**Background**

A small furniture workshop builds period-style tables to order. Its customers furnish Victorian dining rooms. They want a rectangular dining table for eight, with turned legs and castors, in dark polished wood. People will eat at it, lean on its edges and now and then roll it across the room.

**Goals**

- Seat three people on each side and one at each end. Each needs 600 mm of width with no leg in front of them.
- Give place settings at least 800 mm of table width.
- Put the top 740 to 800 mm above the floor, with at least 620 mm clear beneath the frame, to suit ordinary dining chairs.
- Offer an eating surface without steps or open joints, that stays flat through heated winters and damp summers.
- Roll in any direction.
- Let the top come off with hand tools for delivery and repolishing.

**Constraints**

- Top no larger than 2,400 x 1,000 mm; whole table no heavier than 60 kg, so that two people can lift it.
- Carry 1,000 N spread over the top.
- Carry 800 N placed 50 mm in from any edge, corners included, without tipping. The edge may sink 5 mm at most.
- Survive a 400 N sideways shove at one castor caught on a rug or threshold, with the 1,000 N still on the top.
- Indoor use; the wood's moisture content may swing by about 4 percentage points over a year.
- Production: 60 tables a year.
- The maker is a joinery and turning shop. Its lathe takes pieces up to 650 mm long; its router and mill take nothing over 1,250 mm.

The designer's answer:

**Where eight people put their knees**

The seating fixes the plan. Three diners at 600 mm need 1,800 mm between the legs of a long side, and one diner needs 600 mm between those of an end. I could set the legs well in from the ends to shorten the frame. Moving each pair in by 200 mm would leave about 1,440 mm, which is only two places. So the legs go to the corners, with 1,838 mm between their square blocks along the sides and 608 mm across the ends. With 92 mm blocks and an overhang of 49 mm at the ends and 54 mm at the sides, the top becomes 2,120 x 900 mm.

The top stands 780 mm high. Aprons 100 mm deep hang below its underside at 757 mm, which leaves 657 mm for knees.

**A top that stays flat**

Solid mahogany is the obvious choice. Across 900 mm, at about 0.17% per point of moisture, a 4 point swing moves it 6 mm, and wide boards can cup. Its moulded, rounded outline is also too long for the router.

I use a 22 mm plywood core, 2,030 x 810 mm, edged with 45 mm mahogany lippings. The side lippings are straight lengths of moulding. The end lippings are 900 mm long, so the router can take the moulding round both corners on them. Beech dowels, 10 x 40 mm, align the lippings with the core. Their holes are jigged from the upper faces, so variation in the plywood's thickness falls underneath.

After the lipped core is sanded level, a 0.5 mm mahogany veneer goes over core and glue lines together, out to where the edge moulding starts. A second 0.5 mm veneer underneath balances it. A 30 mm core would be stiffer, but 8 mm more over 1.9 m² is 0.015 m³, or about 9 kg. That takes a 52.5 kg table past 60 kg.

**The long aprons and their joints**

The hardest load on a long apron is 800 N at the middle of a side. The load sits 28 mm outside the apron's centre line, so the apron takes 800 x 772 / 744 = 830 N. I treat it as a free-ended beam of mahogany, with a stiffness of 10,000 N/mm². At 38 x 100 mm, less its groove and bead, its second moment is 2.98 million mm⁴. It sags 830 x 1,838³ / (48 x 10,000 x 2.98 million) = 3.6 mm, which is about 4 mm at the table's edge. An 85 mm apron would sag at least 5.5 mm, so 100 mm stays.

A flat tenon cut on the apron is the traditional joint. At 1,838 mm, though, the long apron fits neither router nor mill. Holes can be bored in its ends with a jig, so each joint gets three loose beech tenons, 15.9 mm in diameter and 100 mm long, half in the apron and half in the leg. At 26 mm pitch there is 10 mm of wood between bores, and the 38 mm apron leaves 11 mm on each side of them. The end aprons use the same section and joint, so one moulding setup and one boring pattern serve all four.

The caught castor sizes this joint. A 400 N shove acts 699 mm below the middle tenon, giving 280 Nm. Suppose one outer tenon resists alone, 68 mm from the apron's lower edge: it pulls 280 / 0.068 = 4.1 kN. Beside its peg hole 107 mm² remains, so the stress is 38 MPa; beech bears about 100. The glue carries 4,100 / (π x 16 x 50) = 1.6 MPa.

The glue in the leg runs across the grain, so I also peg the upper and lower tenons there with 6 mm mahogany pegs. Their holes are bored on through the tenons while the joint is cramped, so they line up.

Two mahogany cross rails, 32 x 85 mm, tie the long aprons together and stop them bowing. Mahogany braces, glued and screwed across the four corners, keep the frame square.

**A leg longer than the lathe**

From the top's underside to the castor, a leg needs about 707 mm of wood, and the lathe takes 650. I split it 116 mm above the floor, below the foot ring, where the joint reads as one more line in the turning. The upper piece is 641 mm long. The foot is a separate turning with a 24.9 mm spigot, 55 mm long, glued up into the leg.

That spigot is the most heavily worked wood in the table. With 1,000 N on the top, each castor carries (1,000 + 515) / 4 = 379 N. A push across the table at top height throws another 400 x 780 / 700 / 2 = 223 N onto the caught one, so I take 600 N. The wheel stands 30 mm off the leg's axis. At the spigot's root the shove and that offset add to 400 x 0.1185 + 600 x 0.030 = 65 Nm, or about 44 MPa with the direct load. Mahogany breaks at about 75 MPa. A 2.5 mm root radius eases the corner. The leg's upper neck, 59 mm across and 540 mm up, sees only 11 MPa from the shove.

**Castors**

Sixty tables don't justify casting our own, so I buy brass cup castors whole, with 32 mm cups and 32 mm wheels. A stem castor would need a deep bore in the slimmest part of the foot. A cup holds the wood from outside. The foot's tip is turned to the cup's taper and stops 2 mm short of its floor, so the weight goes through taper and shoulder. Three brass screws keep the cup on when the table is lifted.

These castors have no brake. Friction alone would let the table roll away from someone leaning on its edge, so four non-slip rubber floor cups must be bought and packed with it, one to stand under each wheel whenever the table isn't being moved. Their recess is 35 to 45 mm across, and their rim 6 to 8 mm high, to pass under the fork, which clears the wheel's foot by 9 mm. To climb even a 6 mm rim, a 32 mm wheel needs a push of 12.5 / 10 = 1.25 times its load. At most 10 mm of rubber lies beneath the wheel, so the top stays within 790 mm. Two wheels are turned along the table and two across, so that they can't all swivel together. The floor cups aren't in the model or its parts list yet; it shows the table ready to roll.

**Holding the top down**

Gluing the top to the frame would prevent its removal. Sixteen mahogany buttons are screwed to the top and hook into a groove inside the aprons. Each has 7 mm of room to slide. A dowel glued into the middle of each cross rail enters the top dry and centres it.

**Making and assembly**

Aprons and side lippings are moulded in lengths and bored in jigs. Legs, feet and peg points are turned; no quirk in the leg is tighter than 1.5 mm radius, to suit the tool. The order is:

1. Dowel and glue the cross rails between the long aprons.
2. Glue two legs to each end apron, bore and drive the pegs, and glue on the feet.
3. Glue both ends to the long aprons, check the diagonals, and peg.
4. Glue and screw the braces.
5. Lip the core, sand it level, blend the mouldings and press on both veneers.
6. Stain and varnish top and base separately.
7. Join them with the buttons, then fit the castors.

**Check against the brief**

- Places: met; 612 mm each along the sides, 608 mm at the ends.
- Top size and table width: met, 2,120 x 900 mm; the limits are 2,400 x 1,000 mm and at least 800 mm of width.
- Height (740 to 800 mm) and knee room (at least 620 mm): met, 780 and 657 mm; at most 790 and 667 mm on the floor cups.
- Mass: met, 52.5 of 60 kg.
- Machines: met; the longest turning is 641 of 650 mm, the longest routed piece 900 of 1,250 mm.
- 60 tables a year: not shown; the hours per table must be worked out.
- Eating surface: met; the veneer runs over the glue lines. Four butt joints still show in the moulded edge.
- Flatness through the seasons: to be tested.
- Removable top: met, sixteen screws.
- 1,000 N spread: met for frame and top; each long apron sees about 2 MPa of mahogany's 75, and the core, spanning 744 mm, about 0.5 MPa of plywood's 20 or more.
- 800 N near an edge, sag: met by calculation, about 4 of the 5 mm allowed.
- 800 N near an edge, tipping: met. With the wheels turned inwards, 800 x 0.080 = 64 Nm tips the table and 515 x 0.320 = 165 Nm holds it.
- Castors under the corner load: to be confirmed. On an uneven floor, with the wheels turned the worst way, one may carry (800 x 2.005 + 515 x 0.995) / 1.93 = 1,100 N, or 112 kg. I specify 120 kg standing and 60 kg rolling, but some castors of this kind are rated at only 41 kg, so the supplier must confirm.
- 400 N shove: met by calculation at spigot, neck and tenons. The castors have no sideways rating. As drawn, the 11.9 mm brass swivel pin would see (400 x 38 + 600 x 30) / 165 = 200 MPa, above the yield of common cast brass, so they must be ordered with a steel pin and then tested.
- Rolling any way: the castors swivel all round; rolling over rugs is to be tested.

Off its floor cups, the table can still roll away from someone leaning on its edge. On them, it stays put only as well as the rubber grips the floor, so the cups must pass a grip test before any table is released.

Some weak spots stay open. The plain swivels can stick if all their grease goes, so the supplier must say how to regrease them. The pegs would keep a joint together if its glue failed in the leg, but they wouldn't carry the full 4.1 kN, and in the aprons the tenons have glue alone. A sample joint must hold that pull before release; if it fails, the aprons must be deeper and their tenons further apart.

design.py (build123d, millimetres) builds the pieces and their assembly, and ends with product, the parts list, where each made piece names the folder of its shop programs. Its other words: bodies: what moves as one, the first standing still; joins: how the copies of a body hold; joints: a tree, each at 0 in the pose drawn; rolls: how it runs on the floor; order: each copy with the way it comes from, and how far; show: about six seconds of the product at work; along: threaded on before the wire is fixed; carries: the load of its use; yearly: how many are made in a year; spec: the ratings, loads, sizes and flows of such a product.

FILE: design.py
"""Dining table in mahogany, stained to a rosewood tone, with turned legs on brass cup castors."""
from math import cos, radians, sin, sqrt, tan

from build123d import *


# Top: a plywood core in a solid moulded lipping, with one lengthwise veneer over both
HEIGHT, TOP_L, TOP_W = 780, 2120, 900
CORNER_R, COVE_R, NOSE_R = 40, 8, 6
CORE_T, VENEER_T = 22, 0.5
LAYING = 6  # play in the backing veneer's holes
LIP_W = 45  # the router takes 1250 at most, so the end lippings carry the corners
PANEL_L, PANEL_W = TOP_L - 2 * LIP_W, TOP_W - 2 * LIP_W
EDGE_W = NOSE_R + COVE_R
FACE_L, FACE_W, FACE_R = TOP_L - 2 * EDGE_W, TOP_W - 2 * EDGE_W, CORNER_R - EDGE_W
CORE_Z = HEIGHT - VENEER_T - CORE_T
UNDER = CORE_Z - VENEER_T
DOWEL_DOWN = 11  # jigged from the upper faces, so the plywood's tolerance falls underneath, outside the frame
DOWEL_Z = CORE_T - DOWEL_DOWN
DOWEL_D, DOWEL_L, GLUE = 10, 40, 0.1
DOWEL_HOLE = (DOWEL_D + GLUE, DOWEL_L / 2 + 1)
SIDE_DOWELS = [310 * k for k in range(-3, 4)]
END_DOWELS = [210 * k for k in range(-1, 2)]
CORNER_DOWEL = 16  # from the lipping's inner edge

# Legs: heights are from the floor
LEG_X, LEG_Y, BLOCK, BLOCK_R = 965, 350, 92, 5
POMMEL = [(64, 626), (58, 606), (44.5, 591)]
FOOT_Z, SPIGOT_D, SPIGOT_L, ROOT_R = 116, 25, 55, 2.5  # the lathe takes 650, so the foot is spigoted on under the ring
QUIRK_R = 1.5
# Turned outlines as (radius, height): one point is a straight to it, two are an arc through the first to the second
LEG_TURNING = [
    [(45, 583), (42, 575)], [(45, 567), (39, 557)],  # two rings
    [(36.5, 550), (31, 545)], [(29.5, 540), (31, 535)], [(33.5, 532), (34, 528)],  # neck, cove and bead
    [(45, 499), (31.5, 468)],  # ball
    [(32.5, 464), (30.5, 459)], [(30, 453), (34, 447)],  # bead and cove
    [(38, 443), (39.5, 438)], [(44.5, 428), (38.5, 416)],  # collar
    [(34, 285), (28, 146)],  # long taper
    [(30, 143), (30.5, 139)], [(37, 131), (32.5, 123)], [(32, 119), (29.5, FOOT_Z)],  # foot ring between two beads
]

# Frame
APRON_H, APRON_T, SETBACK = 100, 38, 5
BEAD_D, BEAD_GAP, EASE_R = 9, 2, 2
LONG_L, END_L = 2 * LEG_X - BLOCK, 2 * LEG_Y - BLOCK
APRON_OUT = BLOCK / 2 - SETBACK - APRON_T / 2  # leg's axis to the middle of the apron
INNER_X, INNER_Y = LEG_X + APRON_OUT - APRON_T / 2, LEG_Y + APRON_OUT - APRON_T / 2
GROOVE_DOWN, GROOVE_H, GROOVE_DEEP = 10, 8.5, 14
# The long aprons fit neither mill nor router, so each joint has three round tenons in jig-bored holes
TENON_D, TENON_L, JOINT_DOWN, TENON_PITCH = 16, 100, 58, 26
TENON_HOLE = (TENON_D, TENON_L / 2 + 2, TENON_D + 2)
PEG_D, PEG_L, PEG_IN = 6, 48, 15
PEG_BORE, PEG_POINT = PEG_D - 0.1, (1, 3)  # a peg is glued in the leg and driven tight through the upper or lower tenon
PEG_DOWN = [JOINT_DOWN - TENON_PITCH, JOINT_DOWN + TENON_PITCH]
RAIL_X, RAIL_H, RAIL_T, RAIL_DOWELS = 320, 85, 32, (34, 66)
LINE_UP = 0.8  # play in holes that must meet across several joints
LOCATE = 14  # a dry dowel in the middle of each cross rail stands so far into the top
BRACE_REACH, BRACE_H, BRACE_SCREW_AT, BRACE_SEAT, BRACE_PITCH = 122, 70, 140, 20, 34
POCKET_D, POCKET_DEEP = 13, 14  # for the brace screws' heads
BUTTON_L, BUTTON_W, BUTTON_T, TONGUE_L, BUTTON_GAP = 50, 30, 18, 14, 7
BUTTON_BODY = BUTTON_L - TONGUE_L
HEEL_L, RELIEF = 6, 0.5
SIDE_BUTTONS, END_BUTTONS = [300 * (k - 2.5) for k in range(6)], [-110, 110]
# Wood screws: diameter, length, clearance hole, pilot hole
BRACE_SCREW, BUTTON_SCREW, CUP_SCREW = (5, 45, 5.5, 3.5), (4, 35, 4.5, 2.8), (3, 12, 3.3, 2.1)

# Castor, bought whole: heights are from the floor
CUP_MOUTH, CUP_WALL, CUP_TAPER = 32, 2, 9  # the trade's 32 mm (1 1/4 in) round cup
CUP_TOP, CUP_BOTTOM, NECK_D = 78, 43, 18
CUP_FLOOR, CUP_SCREW_Z = 48, 69
TIP_Z = CUP_FLOOR + 2  # the foot's tip stays clear of the floor, so the cup drives up its taper to the shoulder
FOOT_TURNING = [[(29.5, FOOT_Z)], [(28.5, 111), (26.5, 107)], [(23.5, 98), (22, 89)], [(20.5, 82.5), (18, CUP_TOP)]]
WHEEL_D, WHEEL_W, WHEEL_EDGE, HUB_D, HUB_W, TRAIL = 32, 14, 3, 12, 15, 30
AXLE_Z = WHEEL_D / 2
YOKE_W, YOKE_BOTTOM, YOKE_TOP, BOSS_R, EYE_R, PAD, DRAFT = 27, 21, 38, 11, 7, 1, 2
FLARE, YOKE_EDGE, FORK_W, FORK_X, FORK_R = 20, 1.5, HUB_W + 0.5, 12, 3
PIN_D, PIN_HEAD_D, AXLE_D, AXLE_HEAD_D, HEAD_H = 12, 16, 6, 9, 1.5
PLAY, FLOAT = 0.1, 0.4  # across both bearings, and along the swivel's pin

UP = (Align.CENTER, Align.CENTER, Align.MIN)
DOWN = (Align.CENTER, Align.CENTER, Align.MAX)
SIDES = (-1, 1)


def mouth(at, outward, across=None):
    """Where a hole enters a face, or where a screw's head lies."""
    return Plane(at, x_dir=across, z_dir=outward).location


def drill(holes):
    """Holes given as (mouth, diameter, depth[, countersink]); each ends in the drill's point."""
    with BuildPart(mode=Mode.PRIVATE) as bores:
        for place, d, depth, *sink in holes:
            point = d / 2 / tan(radians(59))
            with Locations(place):
                Cylinder(d / 2, depth, align=DOWN)
                if sink:
                    Cone(0, sink[0] / 2, sink[0] / 2, align=DOWN)
            with Locations(place * Pos(Z=-depth)):
                Cone(0, d / 2, point, align=DOWN)
    return bores.part


def socket_r(z):
    """The radius of the cup's taper at a height."""
    return CUP_MOUTH / 2 - (CUP_TOP - z) * tan(radians(CUP_TAPER))


def outline(start, steps):
    """A closed face of straights and three-point arcs."""
    with BuildSketch(mode=Mode.PRIVATE) as sketch:
        with BuildLine():
            here = start
            for step in [*steps, [start]]:
                (Line if len(step) == 1 else ThreePointArc)(here, *step)
                here = step[-1]
        make_face()
    return sketch.sketch


# Places that several pieces share
CORNERS = [Location((sx * LEG_X, sy * LEG_Y, 0), 90 * k) for k, (sx, sy) in enumerate([(-1, -1), (1, -1), (1, 1), (-1, 1)])]
BUTTON_IN = BUTTON_GAP + BUTTON_BODY / 2
BUTTONS = [Rot(Z=turn) * Pos(inner - BUTTON_IN, along)
           for turns, inner, row in (((0, 180), INNER_X, END_BUTTONS), ((90, 270), INNER_Y, SIDE_BUTTONS))
           for turn in turns for along in row]
JOINTS = [mouth((BLOCK / 2, -APRON_OUT, UNDER), (1, 0, 0), (0, 0, 1)), mouth((-APRON_OUT, BLOCK / 2, UNDER), (0, 1, 0), (0, 0, 1))]
TENONS = [Pos(Z=-down) * place for down in PEG_DOWN for place in JOINTS]
MIDDLE_TENONS = [Pos(Z=-JOINT_DOWN) * place for place in JOINTS]
PEGS = [place for down in PEG_DOWN for place in (mouth((BLOCK / 2 - PEG_IN, -BLOCK / 2, UNDER - down), (0, -1, 0)),
                                                 mouth((-BLOCK / 2, BLOCK / 2 - PEG_IN, UNDER - down), (-1, 0, 0)))]
BRACE_DOWN = [JOINT_DOWN + s * BRACE_PITCH / 2 for s in SIDES]
BRACE_SCREWS = [Rot(Z=45) * place for down in BRACE_DOWN for place in (mouth((BRACE_SCREW_AT, BRACE_SEAT, -down), (0, 1, 0)),
                                                                      mouth((BRACE_SEAT, BRACE_SCREW_AT, -down), (1, 0, 0)))]
CUP_SCREWS = [Rot(Z=45 + 120 * k) * Pos(socket_r(CUP_SCREW_Z) + CUP_WALL, 0, CUP_SCREW_Z) * Rot(Y=90 + CUP_TAPER) for k in range(3)]

# Holes drilled in jigs
PANEL_HOLES = [*[(mouth((x, s * PANEL_W / 2, DOWEL_Z), (0, s, 0)), *DOWEL_HOLE) for s in SIDES for x in SIDE_DOWELS],
               *[(mouth((s * PANEL_L / 2, y, DOWEL_Z), (s, 0, 0)), *DOWEL_HOLE) for s in SIDES for y in END_DOWELS],
               *[(mouth((s * RAIL_X, 0, 0), (0, 0, -1)), DOWEL_D + LINE_UP, LOCATE + 1) for s in SIDES],
               *[(place * Rot(X=180), BUTTON_SCREW[3], BUTTON_SCREW[1] - BUTTON_T) for place in BUTTONS]]
SIDE_LIP_HOLES = [*[(mouth((x, 0, DOWEL_Z), (0, -1, 0)), *DOWEL_HOLE) for x in SIDE_DOWELS],
                  *[(mouth((s * PANEL_L / 2, CORNER_DOWEL, DOWEL_Z), (s, 0, 0)), *DOWEL_HOLE) for s in SIDES]]
END_ROW = [-PANEL_W / 2 - CORNER_DOWEL, *END_DOWELS, PANEL_W / 2 + CORNER_DOWEL]
END_LIP_HOLES = [(mouth((x, 0, DOWEL_Z), (0, -1, 0)), *DOWEL_HOLE) for x in END_ROW]
LEG_HOLES = [*[(place, *TENON_HOLE) for place in TENONS + MIDDLE_TENONS], *[(place, PEG_D + GLUE, PEG_L + 1) for place in PEGS],
             (mouth((0, 0, FOOT_Z), (0, 0, -1)), SPIGOT_D, SPIGOT_L + 1, SPIGOT_D + 2 * ROOT_R)]
FOOT_HOLES = [(place * Pos(Z=-CUP_WALL * cos(radians(CUP_TAPER))), CUP_SCREW[3], CUP_SCREW[1] - CUP_WALL + 1) for place in CUP_SCREWS]
TENON_HOLES = [(mouth((0, TENON_D / 2, -PEG_IN), (0, 1, 0)), PEG_BORE, TENON_D + 1)]
RAIL_HOLES = [*[(mouth((s * INNER_Y, 0, -down), (s, 0, 0)), *DOWEL_HOLE) for s in SIDES for down in RAIL_DOWELS],
              (Location(), DOWEL_HOLE[0], DOWEL_L - LOCATE + 1)]
BRACE_HOLES = [*[(place * Pos(Z=POCKET_DEEP), POCKET_D, POCKET_DEEP) for place in BRACE_SCREWS],
               *[(place, BRACE_SCREW[2], BRACE_SEAT + 1, 2 * BRACE_SCREW[0]) for place in BRACE_SCREWS]]
BUTTON_HOLES = [(mouth((0, 0, -BUTTON_T), (0, 0, -1)), BUTTON_SCREW[2], BUTTON_T + 1, 2 * BUTTON_SCREW[0])]
CUP_HOLES = [(place, CUP_SCREW[2], 2 * CUP_WALL, 2 * CUP_SCREW[0]) for place in CUP_SCREWS]
BACKING_HOLES = [*[(place, BUTTON_SCREW[0] + LAYING) for place in BUTTONS], *[(Pos(s * RAIL_X, 0), DOWEL_D + LAYING) for s in SIDES]]


def apron_holes(length, rails=()):
    """Bores for the tenons, pilots for the braces, and dowel holes for the cross rails."""
    brace_x = length / 2 + BLOCK - SETBACK - APRON_T - BRACE_SCREW_AT
    return [*[(mouth((s * length / 2, 0, -down), (s, 0, 0)), *TENON_HOLE) for s in SIDES for down in (*PEG_DOWN, JOINT_DOWN)],
            *[(mouth((s * brace_x, APRON_T / 2, -down), (0, 1, 0)), BRACE_SCREW[3], BRACE_SCREW[1] - BRACE_SEAT + 1) for s in SIDES for down in BRACE_DOWN],
            *[(mouth((x, APRON_T / 2, -down), (0, 1, 0)), *DOWEL_HOLE) for x in rails for down in RAIL_DOWELS]]


def make_top_panel():
    with BuildPart() as panel:
        Box(PANEL_L, PANEL_W, CORE_T, align=UP)
        add(drill(PANEL_HOLES), mode=Mode.SUBTRACT)
    return panel.part


def make_face_veneer():
    """It covers the core and the lippings' glue lines, out to the cove."""
    with BuildPart() as veneer:
        with BuildSketch():
            RectangleRounded(FACE_L, FACE_W, FACE_R)
        extrude(amount=VENEER_T)
    return veneer.part


def make_backing_veneer():
    """It balances the face, so the core stays flat."""
    with BuildPart() as veneer:
        Box(PANEL_L, PANEL_W, VENEER_T, align=UP)
        for place, d in BACKING_HOLES:
            with Locations(place):
                Hole(d / 2)
    return veneer.part


def moulding(width):
    """The top's edge in section: a cove over a rounded nose."""
    with BuildSketch(mode=Mode.PRIVATE) as section:
        Rectangle(width, CORE_T - COVE_R, align=Align.MIN)
        fillet(section.vertices().group_by(Axis.X)[-1], NOSE_R)
        Rectangle(width - NOSE_R, CORE_T, align=Align.MIN)
        with Locations((width - NOSE_R, CORE_T)):
            Circle(COVE_R, mode=Mode.SUBTRACT)
    return section.sketch


def make_side_lipping():
    with BuildPart() as lipping:
        extrude(Plane.YZ * moulding(LIP_W), PANEL_L / 2, both=True)
        add(drill(SIDE_LIP_HOLES), mode=Mode.SUBTRACT)
    return lipping.part


def make_end_lipping():
    corner = Pos(TOP_W / 2 - CORNER_R, LIP_W - CORNER_R)
    with BuildPart() as lipping:
        extrude(Plane.YZ * moulding(LIP_W), TOP_W / 2 - CORNER_R, dir=(1, 0, 0))
        returned = corner * (Plane.XZ * moulding(CORNER_R))
        revolve(returned, Axis.Z.located(corner), 90)
        extrude(returned, LIP_W - CORNER_R, dir=(0, -1, 0))
        mirror(about=Plane.YZ)
        add(drill(END_LIP_HOLES), mode=Mode.SUBTRACT)
    return lipping.part


def leg_section():
    """Half the section that the lathe leaves, with the quirks between the beads rounded to the tool."""
    with BuildSketch(mode=Mode.PRIVATE) as section:
        add(outline((0, UNDER), [[(POMMEL[0][0], UNDER)], POMMEL[:1], POMMEL[1:], *LEG_TURNING, [(0, FOOT_Z)]]))
        fillet([v for v in section.vertices() if FOOT_Z + 1 < v.Y < POMMEL[1][1]], QUIRK_R)
    return section.sketch


def make_leg():
    with BuildPart() as leg:
        with BuildSketch(Plane.XY.offset(FOOT_Z)):
            RectangleRounded(BLOCK, BLOCK, BLOCK_R)
        extrude(amount=UNDER - FOOT_Z)
        revolve(Plane.XZ * leg_section(), Axis.Z, mode=Mode.INTERSECT)
        add(drill(LEG_HOLES), mode=Mode.SUBTRACT)
    return leg.part


def foot_section():
    r, top = (SPIGOT_D - GLUE) / 2, FOOT_Z + SPIGOT_L
    with BuildSketch(mode=Mode.PRIVATE) as section:
        add(outline((0, top), [[(r - 1.5, top)], [(r, top - 1.5)], [(r, FOOT_Z)], *FOOT_TURNING, [(CUP_MOUTH / 2, CUP_TOP)],
                               [(socket_r(TIP_Z + 1), TIP_Z + 1)], [(socket_r(TIP_Z) - 1, TIP_Z)], [(0, TIP_Z)]]))
        fillet(section.vertices().sort_by_distance((r, FOOT_Z))[0], ROOT_R)
    return section.sketch


def make_foot():
    with BuildPart() as foot:
        revolve(Plane.XZ * foot_section(), Axis.Z)
        add(drill(FOOT_HOLES), mode=Mode.SUBTRACT)
    return foot.part


def apron_section():
    """Outer face to the left, top edge at 0: a quirked bead below, the buttons' groove inside."""
    with BuildSketch(mode=Mode.PRIVATE) as section:
        Rectangle(APRON_T, APRON_H, align=(Align.CENTER, Align.MAX))
        fillet(section.vertices().sort_by_distance((APRON_T, -APRON_H))[0], EASE_R)
        with Locations((-APRON_T / 2, -APRON_H)):
            Rectangle(BEAD_D / 2, BEAD_D + BEAD_GAP, align=Align.MIN, mode=Mode.SUBTRACT)
            Circle(BEAD_D / 2, align=Align.MIN)
        with Locations((APRON_T / 2, -GROOVE_DOWN)):
            Rectangle(GROOVE_DEEP, GROOVE_H, align=Align.MAX, mode=Mode.SUBTRACT)
    return section.sketch


def apron(length, rails=()):
    with BuildPart() as board:
        extrude(Plane.YZ * apron_section(), length / 2, both=True)
        add(drill(apron_holes(length, rails)), mode=Mode.SUBTRACT)
    return board.part


def make_long_apron():
    return apron(LONG_L, (-RAIL_X, RAIL_X))


def make_end_apron():
    return apron(END_L)


def make_middle_tenon():
    with BuildPart() as tenon:
        Cylinder((TENON_D - GLUE) / 2, TENON_L)  # 5/8 in dowel rod, whose flutes let air and glue out
    return tenon.part


def make_tenon():
    """Its peg hole is bored through the leg's once the joint is cramped, so the two are in line."""
    with BuildPart() as tenon:
        add(make_middle_tenon())
        add(drill(TENON_HOLES), mode=Mode.SUBTRACT)
    return tenon.part


def peg_section():
    r, (taken, long) = PEG_D / 2, PEG_POINT
    return outline((0, 0), [[(r, 0)], [(r, long - PEG_L)], [(r - taken, -PEG_L)], [(0, -PEG_L)]])


def make_peg():
    with BuildPart() as peg:
        revolve(Plane.XZ * peg_section(), Axis.Z)
    return peg.part


def make_cross_rail():
    with BuildPart() as rail:
        Box(2 * INNER_Y, RAIL_T, RAIL_H, align=DOWN)
        fillet(rail.edges().filter_by(Axis.X), EASE_R)
        add(drill(RAIL_HOLES), mode=Mode.SUBTRACT)
    return rail.part


def make_corner_brace():
    """The origin is where the aprons' inner top edges would meet."""
    back, front = BRACE_REACH / sqrt(2), BRACE_REACH / sqrt(2) + RAIL_T
    with BuildPart() as brace:
        with BuildSketch(Plane.XY.offset(-JOINT_DOWN)):
            Polygon((-back, back), (back, back), (front, front), (-front, front), align=None)
        extrude(amount=BRACE_H / 2, both=True)
        add(drill(BRACE_HOLES), mode=Mode.SUBTRACT)
    return brace.part


def make_button():
    """It bears with its heel on the top and its tongue in the groove, so the screw between them pulls the top down tight."""
    with BuildPart() as button:
        with Locations((TONGUE_L / 2, 0)):
            Box(BUTTON_L, BUTTON_W, BUTTON_T, align=DOWN)
        with Locations((BUTTON_L / 2, 0)):
            Box(TONGUE_L, BUTTON_W, GROOVE_DOWN, align=DOWN, mode=Mode.SUBTRACT)
        with Locations((HEEL_L, 0)):
            Box(BUTTON_BODY, BUTTON_W, RELIEF, align=DOWN, mode=Mode.SUBTRACT)
        add(drill(BUTTON_HOLES), mode=Mode.SUBTRACT)
    return button.part


def rivet_head(d):
    with BuildPart(mode=Mode.PRIVATE) as head:
        Cylinder(d / 2, HEAD_H, align=DOWN)
        fillet(head.edges().sort_by(Axis.Z)[0], 1)
    return head.part


def make_castor_cup():
    """The castor's fixed part, with the pin that the yoke swivels on."""
    heel = (socket_r(CUP_BOTTOM) + CUP_WALL, CUP_BOTTOM)
    with BuildPart() as cup:
        with BuildSketch(Plane.XZ) as section:
            Polygon((0, YOKE_TOP), (NECK_D / 2, YOKE_TOP), (NECK_D / 2, CUP_BOTTOM), heel, (CUP_MOUTH / 2 + CUP_WALL, CUP_TOP),
                    (CUP_MOUTH / 2, CUP_TOP), (socket_r(CUP_FLOOR), CUP_FLOOR), (0, CUP_FLOOR), align=None)
            fillet(section.vertices().sort_by_distance(heel)[0], 2.5)
            fillet(section.vertices().sort_by_distance((NECK_D / 2, CUP_BOTTOM))[0], 1)
        revolve()
        with Locations((0, 0, YOKE_BOTTOM - FLOAT)):
            Cylinder((PIN_D - PLAY) / 2, YOKE_TOP - YOKE_BOTTOM + FLOAT, align=UP)
            add(rivet_head(PIN_HEAD_D))
        add(drill(CUP_HOLES), mode=Mode.SUBTRACT)
    return cup.part


def to_eye(start, side):
    """Where an arc that leaves start level touches the axle's eye: side is 1 over it, -1 under it."""
    eye = Vector(TRAIL, AXLE_Z)
    gap = eye - Vector(start)
    radius = (gap.length ** 2 - EYE_R ** 2) / (2 * (-gap.Y - side * EYE_R))
    return eye + (gap + Vector(0, radius)).normalized() * side * EYE_R


def yoke_body():
    """The yoke as cast, parted on its middle plane: a round boss that flares and sweeps down to the axle's eye."""
    top, bottom = (BOSS_R / 2, YOKE_TOP - PAD), (BOSS_R, YOKE_BOTTOM + PAD)
    with BuildPart(mode=Mode.PRIVATE) as body:
        with BuildSketch(Plane.XZ):
            with BuildLine():
                Polyline(bottom, (-2 * BOSS_R, bottom[1]), (-2 * BOSS_R, top[1]), top)
                back = TangentArc(top, to_eye(top, 1), tangent=(1, 0))
                throat = TangentArc(bottom, to_eye(bottom, -1), tangent=(1, 0))
                ThreePointArc(back @ 1, (TRAIL, AXLE_Z - EYE_R), throat @ 1)
            make_face()
        extrude(amount=YOKE_W, taper=DRAFT, both=True)
        with BuildSketch() as plan:
            with BuildLine():
                boss = CenterArc((0, 0), BOSS_R, 90 + FLARE, 180 - 2 * FLARE)
                x, y, _ = PolarLine(boss @ 0, YOKE_W / 2 - (boss @ 0).Y, FLARE, length_mode=LengthMode.VERTICAL) @ 1
                Polyline((x, y), (2 * TRAIL, y), (2 * TRAIL, -y), (x, -y), boss @ 1)
            make_face()
            fillet(plan.vertices().group_by(Axis.X)[1], 2 * BOSS_R)
        extrude(amount=YOKE_TOP, mode=Mode.INTERSECT)
        upright = [edge for face in body.faces() if abs(face.normal_at().Z) < 0.001 for edge in face.edges()]
        fillet([edge for edge in upright if upright.count(edge) == 1], YOKE_EDGE)
    return body.part

def make_castor_yoke():
    """The castor's swivelling part, with its riveted axle."""
    with BuildPart() as yoke:
        add(yoke_body())
        with Locations((0, 0, YOKE_BOTTOM)):
            Cylinder(NECK_D / 2, YOKE_TOP - YOKE_BOTTOM, align=UP)
            Cylinder(PIN_D / 2, YOKE_TOP - YOKE_BOTTOM, align=UP, mode=Mode.SUBTRACT)
        with BuildSketch():
            with Locations((FORK_X + TRAIL, 0)):
                RectangleRounded(2 * TRAIL, FORK_W, FORK_R)
        extrude(amount=YOKE_TOP, mode=Mode.SUBTRACT)
        with Locations(*[mouth((TRAIL, s * YOKE_W / 2, AXLE_Z), (0, -s, 0)) for s in SIDES]):
            Cylinder((AXLE_D - PLAY) / 2, YOKE_W / 2, align=UP)
            add(rivet_head(AXLE_HEAD_D))
    return yoke.part


def wheel_section():
    with BuildSketch(mode=Mode.PRIVATE) as section:
        Rectangle(WHEEL_D / 2, WHEEL_W, align=(Align.MIN, Align.CENTER))
        fillet(section.vertices().group_by(Axis.X)[-1], WHEEL_EDGE)
        Rectangle(HUB_D / 2, HUB_W, align=(Align.MIN, Align.CENTER))
    return section.sketch


def make_castor_wheel():
    with BuildPart() as wheel:
        revolve(Plane.XZ * wheel_section(), Axis.Z)
        Hole(AXLE_D / 2)
    return wheel.part

def make_dowel():
    with BuildPart() as dowel:
        Cylinder(DOWEL_D / 2, DOWEL_L)
        chamfer(dowel.edges().filter_by(GeomType.CIRCLE), 1)
    return dowel.part


def make_screw(d, length, *_):
    with BuildPart() as screw:
        with BuildSketch(Plane.XZ):
            Polygon((0, 0), (0, -length), (d / 2, 1.2 * d - length), (d / 2, -d / 2), (d, 0), align=None)
        revolve()
    return screw.part


SWIVELS = [-106, -50, -60, 165]
YOKES = [Location(corner.position, turn) for corner, turn in zip(CORNERS, SWIVELS)]
AXLES = [place * Pos(TRAIL, 0, AXLE_Z) * Rot(X=-90) for place in YOKES]

if __name__ == "__main__":
    side_lipping, end_lipping, dowel = make_side_lipping(), make_end_lipping(), make_dowel()
    leg, foot, long_apron, end_apron = make_leg(), make_foot(), make_long_apron(), make_end_apron()
    tenon, middle_tenon, peg = make_tenon(), make_middle_tenon(), make_peg()
    rail, brace, button = make_cross_rail(), make_corner_brace(), make_button()
    cup, yoke, wheel = make_castor_cup(), make_castor_yoke(), make_castor_wheel()
    brace_screw, button_screw, cup_screw = make_screw(*BRACE_SCREW), make_screw(*BUTTON_SCREW), make_screw(*CUP_SCREW)
    under = Pos(Z=UNDER)
    braces = [corner * Pos(APRON_T / 2 - APRON_OUT, APRON_T / 2 - APRON_OUT, UNDER) * Rot(Z=-45) for corner in CORNERS]
    assembly = Compound(children=[
        Pos(Z=CORE_Z) * make_top_panel(),  # Top panel-1
        Pos(Z=CORE_Z + CORE_T) * make_face_veneer(),  # Face veneer-1
        under * make_backing_veneer(),  # Backing veneer-1
        *[Rot(Z=turn) * Pos(0, PANEL_W / 2, CORE_Z) * side_lipping for turn in (180, 0)],  # Side lipping
        *[Rot(Z=turn) * Pos(0, PANEL_L / 2, CORE_Z) * end_lipping for turn in (90, -90)],  # End lipping
        *[mouth((x, s * PANEL_W / 2, CORE_Z + DOWEL_Z), (0, 1, 0)) * dowel for s in SIDES for x in SIDE_DOWELS],  # Dowel
        *[mouth((s * PANEL_L / 2, y, CORE_Z + DOWEL_Z), (1, 0, 0)) * dowel for s in SIDES for y in END_ROW],  # Dowel
        *[mouth((r * RAIL_X, s * INNER_Y, UNDER - down), (0, 1, 0)) * dowel for s in SIDES for r in SIDES for down in RAIL_DOWELS],  # Dowel
        *[Pos(s * RAIL_X, 0, UNDER + LOCATE - DOWEL_L / 2) * dowel for s in SIDES],  # Dowel
        *[corner * leg for corner in CORNERS],  # Leg
        *[corner * foot for corner in CORNERS],  # Foot
        *[Rot(Z=turn) * Pos(0, -LEG_Y - APRON_OUT, UNDER) * long_apron for turn in (0, 180)],  # Long apron
        *[Rot(Z=turn) * Pos(0, -LEG_X - APRON_OUT, UNDER) * end_apron for turn in (-90, 90)],  # End apron
        *[corner * place * tenon for corner in CORNERS for place in TENONS],  # Tenon
        *[corner * place * middle_tenon for corner in CORNERS for place in MIDDLE_TENONS],  # Middle tenon
        *[corner * place * peg for corner in CORNERS for place in PEGS],  # Peg
        *[Location((s * RAIL_X, 0, UNDER), 90) * rail for s in SIDES],  # Cross rail
        *[place * brace for place in braces],  # Corner brace
        *[place * seat * brace_screw for place in braces for seat in BRACE_SCREWS],  # Brace screw
        *[under * place * button for place in BUTTONS],  # Button
        *[under * place * BUTTON_HOLES[0][0] * button_screw for place in BUTTONS],  # Button screw
        *[corner * cup for corner in CORNERS],  # Castor cup
        *[corner * seat * cup_screw for corner in CORNERS for seat in CUP_SCREWS],  # Cup screw
        *[place * yoke for place in YOKES],  # Castor yoke
        *[place * wheel for place in AXLES],  # Castor wheel
    ])


def copies(name, *numbers):
    return [f"{name}-{n}" for n in numbers]


def run(name, first, last):
    return copies(name, *range(first, last + 1))


def made(material, finish, *names):
    return {name: {"folder": name.lower().replace(" ", "_"), "material": material, "finish": finish} for name in names}


def put(names, way, travel):
    return {"put": names, "from": list(way), "travel": travel}


def z_of(place):
    return list(place.z_axis.direction)


FOUR = range(1, 5)
CASTOR = ("Castor cup", "Castor yoke", "Castor wheel")
# The apron of each of the eight joints, and the two pieces that each dowel joins
TENONED = ["Long apron-1", "End apron-1", "End apron-2", "Long apron-1", "Long apron-2", "End apron-2", "End apron-1", "Long apron-2"]
DOWELLED = [*[("Top panel-1", f"Side lipping-{s}") for s in (1, 2) for _ in SIDE_DOWELS],
            *[(other, f"End lipping-{s}") for s in (1, 2) for other in ["Side lipping-1", *["Top panel-1"] * len(END_DOWELS), "Side lipping-2"]],
            *[(f"Cross rail-{r}", f"Long apron-{s}") for s in (1, 2) for r in (1, 2) for _ in RAIL_DOWELS]]


def pegged(name, t):
    """The upper and the lower tenon or peg of joint t."""
    corner, face = divmod(t - 1, 2)
    return copies(name, 4 * corner + face + 1, 4 * corner + face + 3)


def tenons(*joints):
    return [name for t in joints for name in (*pegged("Tenon", t), f"Middle tenon-{t}")]


def pegging(t):
    """With joint t in the cramps, the leg's two holes are bored on through the tenons, and the pegs are driven."""
    corner, face = divmod(t - 1, 2)
    return put(pegged("Peg", t), z_of(CORNERS[corner] * PEGS[face]), 55)


def end_frame(end, front, back):
    """An end apron and its two legs; front and back are its joints."""
    steps = [{"put": [f"End apron-{end}"]}]
    for t, side in ((front, -1), (back, 1)):
        k = (t + 1) // 2
        steps += [put(tenons(t), (0, side, 0), 55), put([f"Leg-{k}"], (0, side, 0), 55), pegging(t), put([f"Foot-{k}"], (0, 0, -1), 60)]
    return {"group": f"end {end}", "steps": steps}


product = {
    "name": "Dining table on cup castors",
    "yearly": 60,
    "pieces": {
        **made("plywood", "plywood", "Top panel"),
        **made("mahogany", "rosewood", "Face veneer", "Backing veneer", "Side lipping", "End lipping", "Leg", "Foot", "Long apron",
               "End apron", "Peg", "Cross rail", "Corner brace"),  # the finish is a dark stain under varnish
        **made("mahogany", "mahogany", "Button"),
        **made("beech", "beech", "Tenon", "Middle tenon"),
        **{name: {"bought": "brass cup castor, 32 mm round cup, 32 mm wheel, 60 kg rolling, 120 kg standing", "material": "brass", "finish": "brass"}
           for name in CASTOR},
        "Dowel": {"bought": "beech dowel 10 x 40", "material": "beech", "finish": "beech"},
        "Brace screw": {"bought": "WOOD 5x45"},
        "Button screw": {"bought": "WOOD 4x35"},
        "Cup screw": {"bought": "WOOD 3x12", "material": "brass", "finish": "brass"},
    },
    "bodies": {"table": ["Top panel-1"], **{f"yoke {k}": [f"Castor yoke-{k}"] for k in FOUR}, **{f"wheel {k}": [f"Castor wheel-{k}"] for k in FOUR}},
    "joins": [
        *[[f"Dowel-{n}", piece, "glue"] for n, pair in enumerate(DOWELLED, 1) for piece in pair],
        ["Dowel-33", "Cross rail-1", "glue"], ["Dowel-34", "Cross rail-2", "glue"],
        *[[*pair, "glue"] for pair in dict.fromkeys(DOWELLED)],
        *[["Face veneer-1", piece, "glue"] for piece in ("Top panel-1", *run("Side lipping", 1, 2), *run("End lipping", 1, 2))],
        ["Backing veneer-1", "Top panel-1", "glue"],
        *[[name, piece, "glue"] for t, board in enumerate(TENONED, 1) for name in tenons(t) for piece in (board, f"Leg-{(t + 1) // 2}")],
        *[[f"Corner brace-{(t + 1) // 2}", board, "glue"] for t, board in enumerate(TENONED, 1)],
        *[[name, f"Leg-{k}", "glue"] for k in FOUR for name in (f"Foot-{k}", *run("Peg", 4 * k - 3, 4 * k))],
        *[[f"Peg-{n}", f"Tenon-{n}", "press"] for n in range(1, 4 * len(PEGS) + 1)],
    ],
    "joints": [
        *[{"name": f"swivel {k}", "type": "hinge", "on": "table", "moves": f"yoke {k}", "at": list((place * Pos(Z=YOKE_TOP)).position), "axis": [0, 0, 1]} for k, place in zip(FOUR, YOKES)],
        *[{"name": f"wheel {k}", "type": "hinge", "on": f"yoke {k}", "moves": f"wheel {k}", "at": list(place.position), "axis": z_of(place)} for k, place in zip(FOUR, AXLES)],
    ],
    "rolls": {"along": [1, 0, 0], "wheels": [[f"wheel {k}", f"Castor wheel-{k}"] for k in FOUR]},
    "order": [
        {"put": ["Long apron-1"]},
        put(run("Dowel", 25, 28), (0, 1, 0), 25), put(copies("Cross rail", 1, 2), (0, 1, 0), 25),
        put(run("Dowel", 29, 32), (0, 1, 0), 25), put(["Long apron-2"], (0, 1, 0), 25),
        put(tenons(1, 8), (-1, 0, 0), 55), end_frame(1, 2, 7), put(["@end 1"], (-1, 0, 0), 55),
        put(tenons(4, 5), (1, 0, 0), 55), end_frame(2, 3, 6), put(["@end 2"], (1, 0, 0), 55),
        *[pegging(t) for t in (1, 4, 5, 8)],
        put(run("Corner brace", 1, 4), (0, 0, 1), 100),
        *[put(copies("Brace screw", 4 * k + i + 1, 4 * k + i + 3), z_of(corner * Rot(Z=-45) * BRACE_SCREWS[i]), 75) for k, corner in enumerate(CORNERS) for i in (0, 1)],
        {"group": "top", "steps": [
            {"put": ["Top panel-1"]},
            put(run("Dowel", 1, 7), (0, -1, 0), 25), put(["Side lipping-1"], (0, -1, 0), 25),
            put(run("Dowel", 8, 14), (0, 1, 0), 25), put(["Side lipping-2"], (0, 1, 0), 25),
            put(run("Dowel", 15, 19), (-1, 0, 0), 25), put(["End lipping-1"], (-1, 0, 0), 25),
            put(run("Dowel", 20, 24), (1, 0, 0), 25), put(["End lipping-2"], (1, 0, 0), 25),
            # The bare, lipped core is sanded level and its mouldings blended; then both veneers are pressed on
            put(["Backing veneer-1"], (0, 0, -1), 10), put(["Face veneer-1"], (0, 0, 1), 10)]},
        # Top and base are each stained and varnished as one before they meet
        put(run("Dowel", 33, 34), (0, 0, 1), 30), put(["@top"], (0, 0, 1), 30),
        *[put([f"Button-{n}"], -place.x_axis.direction, 15) for n, place in enumerate(BUTTONS, 1)],
        put(run("Button screw", 1, len(BUTTONS)), (0, 0, -1), 40),
        *[put([f"{name}-{k}" for name in CASTOR], (0, 0, -1), 35) for k in FOUR],
        *[put([f"Cup screw-{3 * k + i + 1}"], z_of(corner * seat), 15) for k, corner in enumerate(CORNERS) for i, seat in enumerate(CUP_SCREWS)],
    ],
    "show": [{"move": {f"swivel {k}": 180 - turn % 360 for k, turn in zip(FOUR, SWIVELS)}, "seconds": 1}, {"move": {"roll": 400}, "seconds": 2},
             {"move": {f"swivel {k}": -turn for k, turn in zip(FOUR, SWIVELS)}, "seconds": 1}, {"move": {"roll": 0}, "seconds": 2}],
    "carries": [{"on": ["Top panel-1"], "newtons": 1000}],
    "spec": {"size": [TOP_L, TOP_W, HEIGHT], "grams": 52500,
             "loads": [{"on": "Top panel-1", "newtons": 800, "way": [0, 0, -1], "at": [0, 50 - TOP_W / 2, HEIGHT]},
                       {"on": "Top panel-1", "newtons": 800, "way": [0, 0, -1], "at": [TOP_L / 2 - 50, 50 - TOP_W / 2, HEIGHT]}]},
}
